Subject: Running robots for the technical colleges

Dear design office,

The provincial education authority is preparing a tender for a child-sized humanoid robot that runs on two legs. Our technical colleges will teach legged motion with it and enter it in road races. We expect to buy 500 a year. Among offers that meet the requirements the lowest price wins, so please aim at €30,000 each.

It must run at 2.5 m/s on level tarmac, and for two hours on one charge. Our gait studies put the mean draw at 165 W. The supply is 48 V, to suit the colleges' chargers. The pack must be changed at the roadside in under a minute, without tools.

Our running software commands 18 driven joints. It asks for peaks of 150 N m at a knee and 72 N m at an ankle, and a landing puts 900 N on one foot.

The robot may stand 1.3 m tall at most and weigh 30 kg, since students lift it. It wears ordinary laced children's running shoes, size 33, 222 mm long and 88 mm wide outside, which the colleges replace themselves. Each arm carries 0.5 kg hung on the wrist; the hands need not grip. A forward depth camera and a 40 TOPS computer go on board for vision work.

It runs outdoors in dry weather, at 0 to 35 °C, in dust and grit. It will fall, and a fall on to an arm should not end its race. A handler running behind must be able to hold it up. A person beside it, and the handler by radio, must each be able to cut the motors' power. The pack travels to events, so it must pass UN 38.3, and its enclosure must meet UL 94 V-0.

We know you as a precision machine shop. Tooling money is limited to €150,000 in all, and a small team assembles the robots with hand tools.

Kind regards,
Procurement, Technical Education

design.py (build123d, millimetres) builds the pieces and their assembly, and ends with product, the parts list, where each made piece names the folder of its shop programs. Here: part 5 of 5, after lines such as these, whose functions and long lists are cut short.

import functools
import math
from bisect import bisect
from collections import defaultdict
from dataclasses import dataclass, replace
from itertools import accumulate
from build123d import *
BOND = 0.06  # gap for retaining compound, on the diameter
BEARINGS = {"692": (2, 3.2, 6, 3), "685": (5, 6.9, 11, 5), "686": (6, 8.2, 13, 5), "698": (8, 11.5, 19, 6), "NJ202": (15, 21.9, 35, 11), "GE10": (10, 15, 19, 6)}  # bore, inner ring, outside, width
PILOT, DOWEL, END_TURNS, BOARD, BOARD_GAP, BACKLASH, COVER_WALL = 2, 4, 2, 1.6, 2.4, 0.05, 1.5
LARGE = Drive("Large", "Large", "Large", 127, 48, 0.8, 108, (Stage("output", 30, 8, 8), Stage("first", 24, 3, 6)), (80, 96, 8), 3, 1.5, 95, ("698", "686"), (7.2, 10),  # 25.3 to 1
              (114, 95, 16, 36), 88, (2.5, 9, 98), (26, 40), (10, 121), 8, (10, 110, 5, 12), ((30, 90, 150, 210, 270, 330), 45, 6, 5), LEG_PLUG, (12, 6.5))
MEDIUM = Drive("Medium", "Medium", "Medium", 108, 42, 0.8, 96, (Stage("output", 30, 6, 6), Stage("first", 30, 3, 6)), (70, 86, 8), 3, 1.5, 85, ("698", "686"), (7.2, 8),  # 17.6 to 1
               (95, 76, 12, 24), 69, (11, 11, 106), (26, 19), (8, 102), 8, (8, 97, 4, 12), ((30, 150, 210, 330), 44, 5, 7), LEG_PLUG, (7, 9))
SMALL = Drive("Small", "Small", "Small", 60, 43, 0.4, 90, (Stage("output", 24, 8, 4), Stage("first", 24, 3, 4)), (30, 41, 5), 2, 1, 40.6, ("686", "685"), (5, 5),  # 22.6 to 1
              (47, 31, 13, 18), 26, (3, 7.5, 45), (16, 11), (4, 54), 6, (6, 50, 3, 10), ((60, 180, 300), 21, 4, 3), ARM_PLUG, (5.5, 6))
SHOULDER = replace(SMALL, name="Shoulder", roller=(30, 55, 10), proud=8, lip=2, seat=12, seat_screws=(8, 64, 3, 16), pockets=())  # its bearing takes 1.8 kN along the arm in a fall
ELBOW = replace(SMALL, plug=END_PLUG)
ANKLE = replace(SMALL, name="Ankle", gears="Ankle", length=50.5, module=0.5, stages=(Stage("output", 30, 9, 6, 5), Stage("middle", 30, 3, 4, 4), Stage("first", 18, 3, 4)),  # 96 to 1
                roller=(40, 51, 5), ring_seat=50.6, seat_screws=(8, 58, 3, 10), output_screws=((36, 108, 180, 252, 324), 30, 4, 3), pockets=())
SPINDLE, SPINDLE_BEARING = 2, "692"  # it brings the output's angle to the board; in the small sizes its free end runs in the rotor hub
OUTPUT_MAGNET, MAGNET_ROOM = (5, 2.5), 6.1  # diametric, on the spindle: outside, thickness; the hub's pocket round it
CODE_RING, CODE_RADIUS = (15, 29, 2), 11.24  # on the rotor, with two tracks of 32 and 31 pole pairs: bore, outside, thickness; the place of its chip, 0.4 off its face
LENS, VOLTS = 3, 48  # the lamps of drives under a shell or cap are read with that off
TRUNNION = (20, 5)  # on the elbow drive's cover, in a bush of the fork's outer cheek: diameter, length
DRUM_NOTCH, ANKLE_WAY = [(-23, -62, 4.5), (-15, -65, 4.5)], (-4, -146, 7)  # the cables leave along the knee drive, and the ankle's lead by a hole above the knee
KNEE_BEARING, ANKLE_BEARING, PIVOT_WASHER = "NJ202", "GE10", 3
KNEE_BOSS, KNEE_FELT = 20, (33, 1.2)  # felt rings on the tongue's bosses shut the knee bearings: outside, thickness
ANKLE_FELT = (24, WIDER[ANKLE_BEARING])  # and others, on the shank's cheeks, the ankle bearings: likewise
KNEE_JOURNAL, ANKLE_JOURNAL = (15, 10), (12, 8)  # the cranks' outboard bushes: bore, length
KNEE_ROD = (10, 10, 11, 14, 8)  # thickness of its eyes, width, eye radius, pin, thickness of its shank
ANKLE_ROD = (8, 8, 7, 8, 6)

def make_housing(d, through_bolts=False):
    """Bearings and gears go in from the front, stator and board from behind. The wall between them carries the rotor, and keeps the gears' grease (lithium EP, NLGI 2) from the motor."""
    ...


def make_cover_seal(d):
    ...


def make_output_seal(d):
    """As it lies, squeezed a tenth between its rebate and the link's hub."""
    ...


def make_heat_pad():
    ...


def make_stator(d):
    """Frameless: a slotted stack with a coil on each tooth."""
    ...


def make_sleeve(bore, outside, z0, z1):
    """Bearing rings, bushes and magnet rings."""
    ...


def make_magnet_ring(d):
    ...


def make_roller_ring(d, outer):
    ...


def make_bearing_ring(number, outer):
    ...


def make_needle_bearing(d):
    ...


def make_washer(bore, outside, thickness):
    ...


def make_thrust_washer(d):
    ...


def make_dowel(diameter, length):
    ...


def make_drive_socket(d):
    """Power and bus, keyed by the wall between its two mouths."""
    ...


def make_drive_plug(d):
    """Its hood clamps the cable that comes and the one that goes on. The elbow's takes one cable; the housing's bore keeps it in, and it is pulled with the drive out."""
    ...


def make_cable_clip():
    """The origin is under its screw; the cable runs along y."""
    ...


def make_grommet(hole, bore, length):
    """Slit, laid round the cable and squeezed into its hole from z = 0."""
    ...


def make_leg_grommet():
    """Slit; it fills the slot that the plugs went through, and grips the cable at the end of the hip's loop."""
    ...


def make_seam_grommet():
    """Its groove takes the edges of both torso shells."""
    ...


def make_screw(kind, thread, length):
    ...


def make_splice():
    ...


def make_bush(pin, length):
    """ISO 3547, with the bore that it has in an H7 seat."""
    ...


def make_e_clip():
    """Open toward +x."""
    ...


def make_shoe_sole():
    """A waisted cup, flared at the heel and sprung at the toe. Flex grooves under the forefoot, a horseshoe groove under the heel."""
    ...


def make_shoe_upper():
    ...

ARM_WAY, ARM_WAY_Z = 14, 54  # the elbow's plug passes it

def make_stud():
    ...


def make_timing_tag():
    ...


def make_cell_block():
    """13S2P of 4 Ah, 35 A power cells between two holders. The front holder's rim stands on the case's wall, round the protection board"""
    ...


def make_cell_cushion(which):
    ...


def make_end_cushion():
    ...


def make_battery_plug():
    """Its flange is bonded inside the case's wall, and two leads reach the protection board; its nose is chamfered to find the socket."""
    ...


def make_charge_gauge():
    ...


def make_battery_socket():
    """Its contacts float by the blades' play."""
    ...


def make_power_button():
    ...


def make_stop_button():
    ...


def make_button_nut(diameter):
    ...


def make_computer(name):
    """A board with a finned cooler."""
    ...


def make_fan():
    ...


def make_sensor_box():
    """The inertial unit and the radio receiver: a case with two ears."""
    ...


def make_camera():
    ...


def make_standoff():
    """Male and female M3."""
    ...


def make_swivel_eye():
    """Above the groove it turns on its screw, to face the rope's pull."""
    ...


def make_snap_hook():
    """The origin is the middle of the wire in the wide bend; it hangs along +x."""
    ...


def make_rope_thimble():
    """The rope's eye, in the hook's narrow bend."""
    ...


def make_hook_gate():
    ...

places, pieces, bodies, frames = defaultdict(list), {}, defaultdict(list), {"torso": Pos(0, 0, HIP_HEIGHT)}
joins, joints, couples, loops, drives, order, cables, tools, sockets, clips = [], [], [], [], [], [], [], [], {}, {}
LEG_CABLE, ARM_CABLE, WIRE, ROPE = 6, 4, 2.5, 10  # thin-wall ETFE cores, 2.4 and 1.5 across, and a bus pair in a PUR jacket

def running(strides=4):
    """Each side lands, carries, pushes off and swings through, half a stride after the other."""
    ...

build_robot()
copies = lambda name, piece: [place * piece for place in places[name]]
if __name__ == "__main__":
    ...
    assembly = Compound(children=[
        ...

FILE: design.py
        *copies("Thrust washer 8", make_thrust_washer(LARGE)),  # Thrust washer 8
        *copies("Bearing 685 outer ring", make_bearing_ring("685", outer=True)),  # Bearing 685 outer ring
        *copies("Bearing 685 inner ring", make_bearing_ring("685", outer=False)),  # Bearing 685 inner ring
        *copies("Ankle output bearing outer ring", make_roller_ring(ANKLE, outer=True)),  # Ankle output bearing outer ring
        *copies("Ankle output bearing inner ring", make_roller_ring(ANKLE, outer=False)),  # Ankle output bearing inner ring
        *copies("Small output seal", make_output_seal(SMALL)),  # Small output seal
        *copies("Ankle output seal", make_output_seal(ANKLE)),  # Ankle output seal
        *copies("Small output bearing outer ring", make_roller_ring(SMALL, outer=True)),  # Small output bearing outer ring
        *copies("Small output bearing inner ring", make_roller_ring(SMALL, outer=False)),  # Small output bearing inner ring
        *copies("Ankle motor rotor", make_magnet_ring(ANKLE)),  # Ankle motor rotor
        *copies("Encoder magnet", make_washer(*CODE_RING)),  # Encoder magnet
        *copies("Ankle motor stator", make_stator(ANKLE)),  # Ankle motor stator
        *copies("Small drive socket", make_drive_socket(SMALL)),  # Small drive socket
        *copies("Lamp lens", make_dowel(LENS - BOND, COVER_WALL)),  # Lamp lens
        *copies("Small drive plug", make_drive_plug(SMALL)),  # Small drive plug
        *copies("Bush 8", make_bush(ANKLE_ROD[3], ANKLE_ROD[0])),  # Bush 8
        *copies("Pin 4x12", make_dowel(4, 12)),  # Pin 4x12
        *copies("Bush 12", make_bush(*ANKLE_JOURNAL)),  # Bush 12
        *copies("Pin 6x16", make_dowel(6, 16)),  # Pin 6x16
        *copies("Bearing NJ202 outer ring", make_bearing_ring("NJ202", outer=True)),  # Bearing NJ202 outer ring
        *copies("Bearing NJ202 inner ring", make_bearing_ring("NJ202", outer=False)),  # Bearing NJ202 inner ring
        *copies("Pin 4x6", make_dowel(4, 6)),  # Pin 4x6
        *copies("Bearing 698 outer ring", make_bearing_ring("698", outer=True)),  # Bearing 698 outer ring
        *copies("Bearing 698 inner ring", make_bearing_ring("698", outer=False)),  # Bearing 698 inner ring
        *copies("Large needle bearing", make_needle_bearing(LARGE)),  # Large needle bearing
        *copies("Large output bearing outer ring", make_roller_ring(LARGE, outer=True)),  # Large output bearing outer ring
        *copies("Large output bearing inner ring", make_roller_ring(LARGE, outer=False)),  # Large output bearing inner ring
        *copies("Large motor rotor", make_magnet_ring(LARGE)),  # Large motor rotor
        *copies("Large motor stator", make_stator(LARGE)),  # Large motor stator
        *copies("Large drive socket", make_drive_socket(LARGE)),  # Large drive socket
        *copies("Large drive plug", make_drive_plug(LARGE)),  # Large drive plug
        *copies("Medium needle bearing", make_needle_bearing(MEDIUM)),  # Medium needle bearing
        *copies("Medium output bearing outer ring", make_roller_ring(MEDIUM, outer=True)),  # Medium output bearing outer ring
        *copies("Medium output bearing inner ring", make_roller_ring(MEDIUM, outer=False)),  # Medium output bearing inner ring
        *copies("Medium motor rotor", make_magnet_ring(MEDIUM)),  # Medium motor rotor
        *copies("Medium motor stator", make_stator(MEDIUM)),  # Medium motor stator
        *copies("Leg grommet", make_leg_grommet()),  # Leg grommet
        *copies("Ankle lead grommet", make_grommet(ANKLE_WAY[2], ARM_CABLE, 3.5)),  # Ankle lead grommet
        *copies("Shoe sole", make_shoe_sole()),  # Shoe sole
        *copies("Shoe upper", make_shoe_upper()),  # Shoe upper
        *copies("Small motor rotor", make_magnet_ring(SMALL)),  # Small motor rotor
        *copies("Small motor stator", make_stator(SMALL)),  # Small motor stator
        *copies("Fist stud", make_stud()),  # Fist stud
        *copies("Arm grommet", make_grommet(ARM_WAY, ARM_CABLE, 11)),  # Arm grommet
        *copies("Inertial unit", make_sensor_box()),  # Inertial unit
        *copies("Battery socket", make_battery_socket()),  # Battery socket
        *copies("Standoff", make_standoff()),  # Standoff
        *copies("AI computer", make_computer("AI computer")),  # AI computer
        *copies("Motion computer", make_computer("Motion computer")),  # Motion computer
        *copies("Fan", make_fan()),  # Fan
        *copies("Radio receiver", make_sensor_box()),  # Radio receiver
        *copies("Seam grommet", make_seam_grommet()),  # Seam grommet
        *copies("Depth camera", make_camera()),  # Depth camera
        *copies("Timing tag", make_timing_tag()),  # Timing tag
        *copies("Cell block", make_cell_block()),  # Cell block
        *copies("Battery plug", make_battery_plug()),  # Battery plug
        *copies("Power button", make_power_button()),  # Power button
        *copies("Button nut", make_button_nut(12)),  # Button nut
        *copies("Snap hook", make_snap_hook()),  # Snap hook
        *copies("Swivel eye", make_swivel_eye()),  # Swivel eye
        *copies("Rope thimble", make_rope_thimble()),  # Rope thimble
        *copies("Hook gate", make_hook_gate()),  # Hook gate
        *copies("Small cover seal", make_cover_seal(SMALL)),  # Small cover seal
        *copies("Medium cover seal", make_cover_seal(MEDIUM)),  # Medium cover seal
        *copies("Large cover seal", make_cover_seal(LARGE)),  # Large cover seal
        *copies("Small spindle", make_dowel(SPINDLE, SMALL.spindle)),  # Small spindle
        *copies("Medium spindle", make_dowel(SPINDLE, MEDIUM.spindle)),  # Medium spindle
        *copies("Large spindle", make_dowel(SPINDLE, LARGE.spindle)),  # Large spindle
        *copies("Ankle spindle", make_dowel(SPINDLE, ANKLE.spindle)),  # Ankle spindle
        *copies("Output magnet", make_washer(SPINDLE + BOND, *OUTPUT_MAGNET)),  # Output magnet
        *copies("Ankle fuse", make_splice()),  # Ankle fuse
        *copies("Yaw drive housing", make_housing(MEDIUM)),  # Yaw drive housing
        *copies("Heat pad", make_heat_pad()),  # Heat pad
        *copies("Bush 15", make_bush(*KNEE_JOURNAL)),  # Bush 15
        *copies("Knee felt", make_washer(KNEE_BOSS, *KNEE_FELT)),  # Knee felt
        *copies("Ankle felt", make_washer(BEARINGS[ANKLE_BEARING][1], *ANKLE_FELT)),  # Ankle felt
        *copies("Rear cell cushion", make_cell_cushion("Rear")),  # Rear cell cushion
        *copies("Front cell cushion", make_cell_cushion("Front")),  # Front cell cushion
        *copies("End cushion", make_end_cushion()),  # End cushion
        *copies("Stop button", make_stop_button()),  # Stop button
        *copies("Stop button nut", make_button_nut(16)),  # Stop button nut
        *copies("Bearing 692 outer ring", make_bearing_ring("692", outer=True)),  # Bearing 692 outer ring
        *copies("Bearing 692 inner ring", make_bearing_ring("692", outer=False)),  # Bearing 692 inner ring
        *copies("Shoulder output bearing outer ring", make_roller_ring(SHOULDER, outer=True)),  # Shoulder output bearing outer ring
        *copies("Shoulder output bearing inner ring", make_roller_ring(SHOULDER, outer=False)),  # Shoulder output bearing inner ring
        *copies("Shoulder spindle", make_dowel(SPINDLE, SHOULDER.spindle)),  # Shoulder spindle
        *copies("Elbow plug", make_drive_plug(ELBOW)),  # Elbow plug
        *copies("Elbow bush", make_sleeve(TRUNNION[0] + BOND, TRUNNION[0] + 2 + BOND, -TRUNNION[1] / 2, TRUNNION[1] / 2)),  # Elbow bush
        *copies("Bush 14", make_bush(KNEE_ROD[3], KNEE_ROD[0])),  # Bush 14
        *copies("E-clip", make_e_clip()),  # E-clip
        *copies("Cable clip", make_cable_clip()),  # Cable clip
        *copies("Charge gauge", make_charge_gauge()),  # Charge gauge
        *copies("Button screw M3x14", make_screw("Button screw", 3, 14)),  # Button screw M3x14
        *copies("Cap screw M3x16", make_screw("Cap screw", 3, 16)),  # Cap screw M3x16
        *copies("Button screw M3x20", make_screw("Button screw", 3, 20)),  # Button screw M3x20
        *copies("Button screw M3x12", make_screw("Button screw", 3, 12)),  # Button screw M3x12
        *copies("Button screw M3x16", make_screw("Button screw", 3, 16)),  # Button screw M3x16
        *copies("Button screw M3x6", make_screw("Button screw", 3, 6)),  # Button screw M3x6
        *copies("Button screw M3x8", make_screw("Button screw", 3, 8)),  # Button screw M3x8
        *copies("Button screw M4x12", make_screw("Button screw", 4, 12)),  # Button screw M4x12
        *copies("Button screw M6x16", make_screw("Button screw", 6, 16)),  # Button screw M6x16
        *copies("Cap screw M3x10", make_screw("Cap screw", 3, 10)),  # Cap screw M3x10
        *copies("Cap screw M3x12", make_screw("Cap screw", 3, 12)),  # Cap screw M3x12
        *copies("Cap screw M3x20", make_screw("Cap screw", 3, 20)),  # Cap screw M3x20
        *copies("Cap screw M3x55", make_screw("Cap screw", 3, 55)),  # Cap screw M3x55
        *copies("Cap screw M4x10", make_screw("Cap screw", 4, 10)),  # Cap screw M4x10
        *copies("Cap screw M4x12", make_screw("Cap screw", 4, 12)),  # Cap screw M4x12
        *copies("Cap screw M4x16", make_screw("Cap screw", 4, 16)),  # Cap screw M4x16
        *copies("Cap screw M4x20", make_screw("Cap screw", 4, 20)),  # Cap screw M4x20
        *copies("Cap screw M4x25", make_screw("Cap screw", 4, 25)),  # Cap screw M4x25
        *copies("Cap screw M5x12", make_screw("Cap screw", 5, 12)),  # Cap screw M5x12
        *copies("Cap screw M5x16", make_screw("Cap screw", 5, 16)),  # Cap screw M5x16
        *copies("Cap screw M5x20", make_screw("Cap screw", 5, 20)),  # Cap screw M5x20
        *copies("Cap screw M6x20", make_screw("Cap screw", 6, 20)),  # Cap screw M6x20
        *copies("Countersunk screw M3x10", make_screw("Countersunk screw", 3, 10)),  # Countersunk screw M3x10
        *copies("Countersunk screw M4x10", make_screw("Countersunk screw", 4, 10)),  # Countersunk screw M4x10
        *copies("Countersunk screw M5x12", make_screw("Countersunk screw", 5, 12)),  # Countersunk screw M5x12
    ])
    product = {
        "name": "Running humanoid robot",
        "yearly": 500,
        "pieces": pieces, "bodies": bodies, "joins": joins, "joints": joints, "loops": loops, "couples": couples,
        # It stands only under power; unpowered it folds onto its stops, or hangs by the sling.
        "drives": drives, "tools": tools, "balances": True, "order": order,
        # Rails. Battery: 48 V 8 Ah, good for 70 A, through its protection board (woken by the power button; it lights the charge gauge), the blade socket and two 6 mm2 leads to the power board's 40 A fuse.
        #   Motors: 48 V, 36 A lasting and 66 A for 0.2 s, behind the power board's soft-starting switch. 12 V 4 A and 5 V 0.6 A: converters ahead of that switch. 9 V, 5 V and 3.3 V: on each driver board.
        # Motors and encoders. Each of the 18 has its own coated driver board: three soldered leads to the stator, one to the winding's thermistor, a bus watchdog. There are no brakes.
        #   One encoder chip faces the output's magnet on the spindle, so each joint knows its angle at power-on; the other reads the two tracks of the rotor's nonius ring, differentially, so that magnet's field drops out.
        #   Both are set up over SPI. The rotor hub is bonded against a gauge, for the 0.4 between ring and chip.
        #   Phase currents at the peak torque: large 66 A, medium 53 A, small 8 A, ankle 20 A. The currents below are peaks drawn from the supply.
        #   Each bus ends in a 120 ohm resistor crimped into its last plug; it is not drawn
        #   Leg cable (2 x 2.5 mm2 and a CAN FD pair, 30 A lasting, 60 A for 0.2 s): 30 A fuse, outlet, hip yaw (20 A), hip roll (20 A), hip pitch (25 A), knee (25 A); then a 10 A fuse in the thigh, and arm cable to the ankle (9 A).
        #   Arm cable (2 x 0.75 mm2 and a pair, 10 A lasting, 20 A for 0.2 s): 10 A fuse, outlet, shoulder pitch, shoulder roll, arm yaw, elbow (6 A each). The motion computer keeps each limb's sum within these.
        # Motion computer (12 V and the four buses), AI computer (12 V) and fan (12 V): one lead each from the power board. An Ethernet lead joins the two computers. Their boards and the power board are coated like the driver boards.
        # Inertial unit: 5 V and data from the motion computer. Depth camera: USB from the AI computer, up the neck.
        # Stop. The radio receiver's stop output (5 V from the power board, commands to the motion computer) and the stop button's break contact lie in series: either opens the motor switch; the computers run on.
        "cables": cables,
        "show": running(),
        "spec": {"grams": 30000, "volts": VOLTS, "watts": 165, "run_hours": 2,
                 "loads": [{"joint": "right knee", "newton_metres": 150}, {"joint": "right ankle", "newton_metres": 72}, {"on": "Foot-2", "newtons": 900, "way": [0, 0, 1]}]},
    }
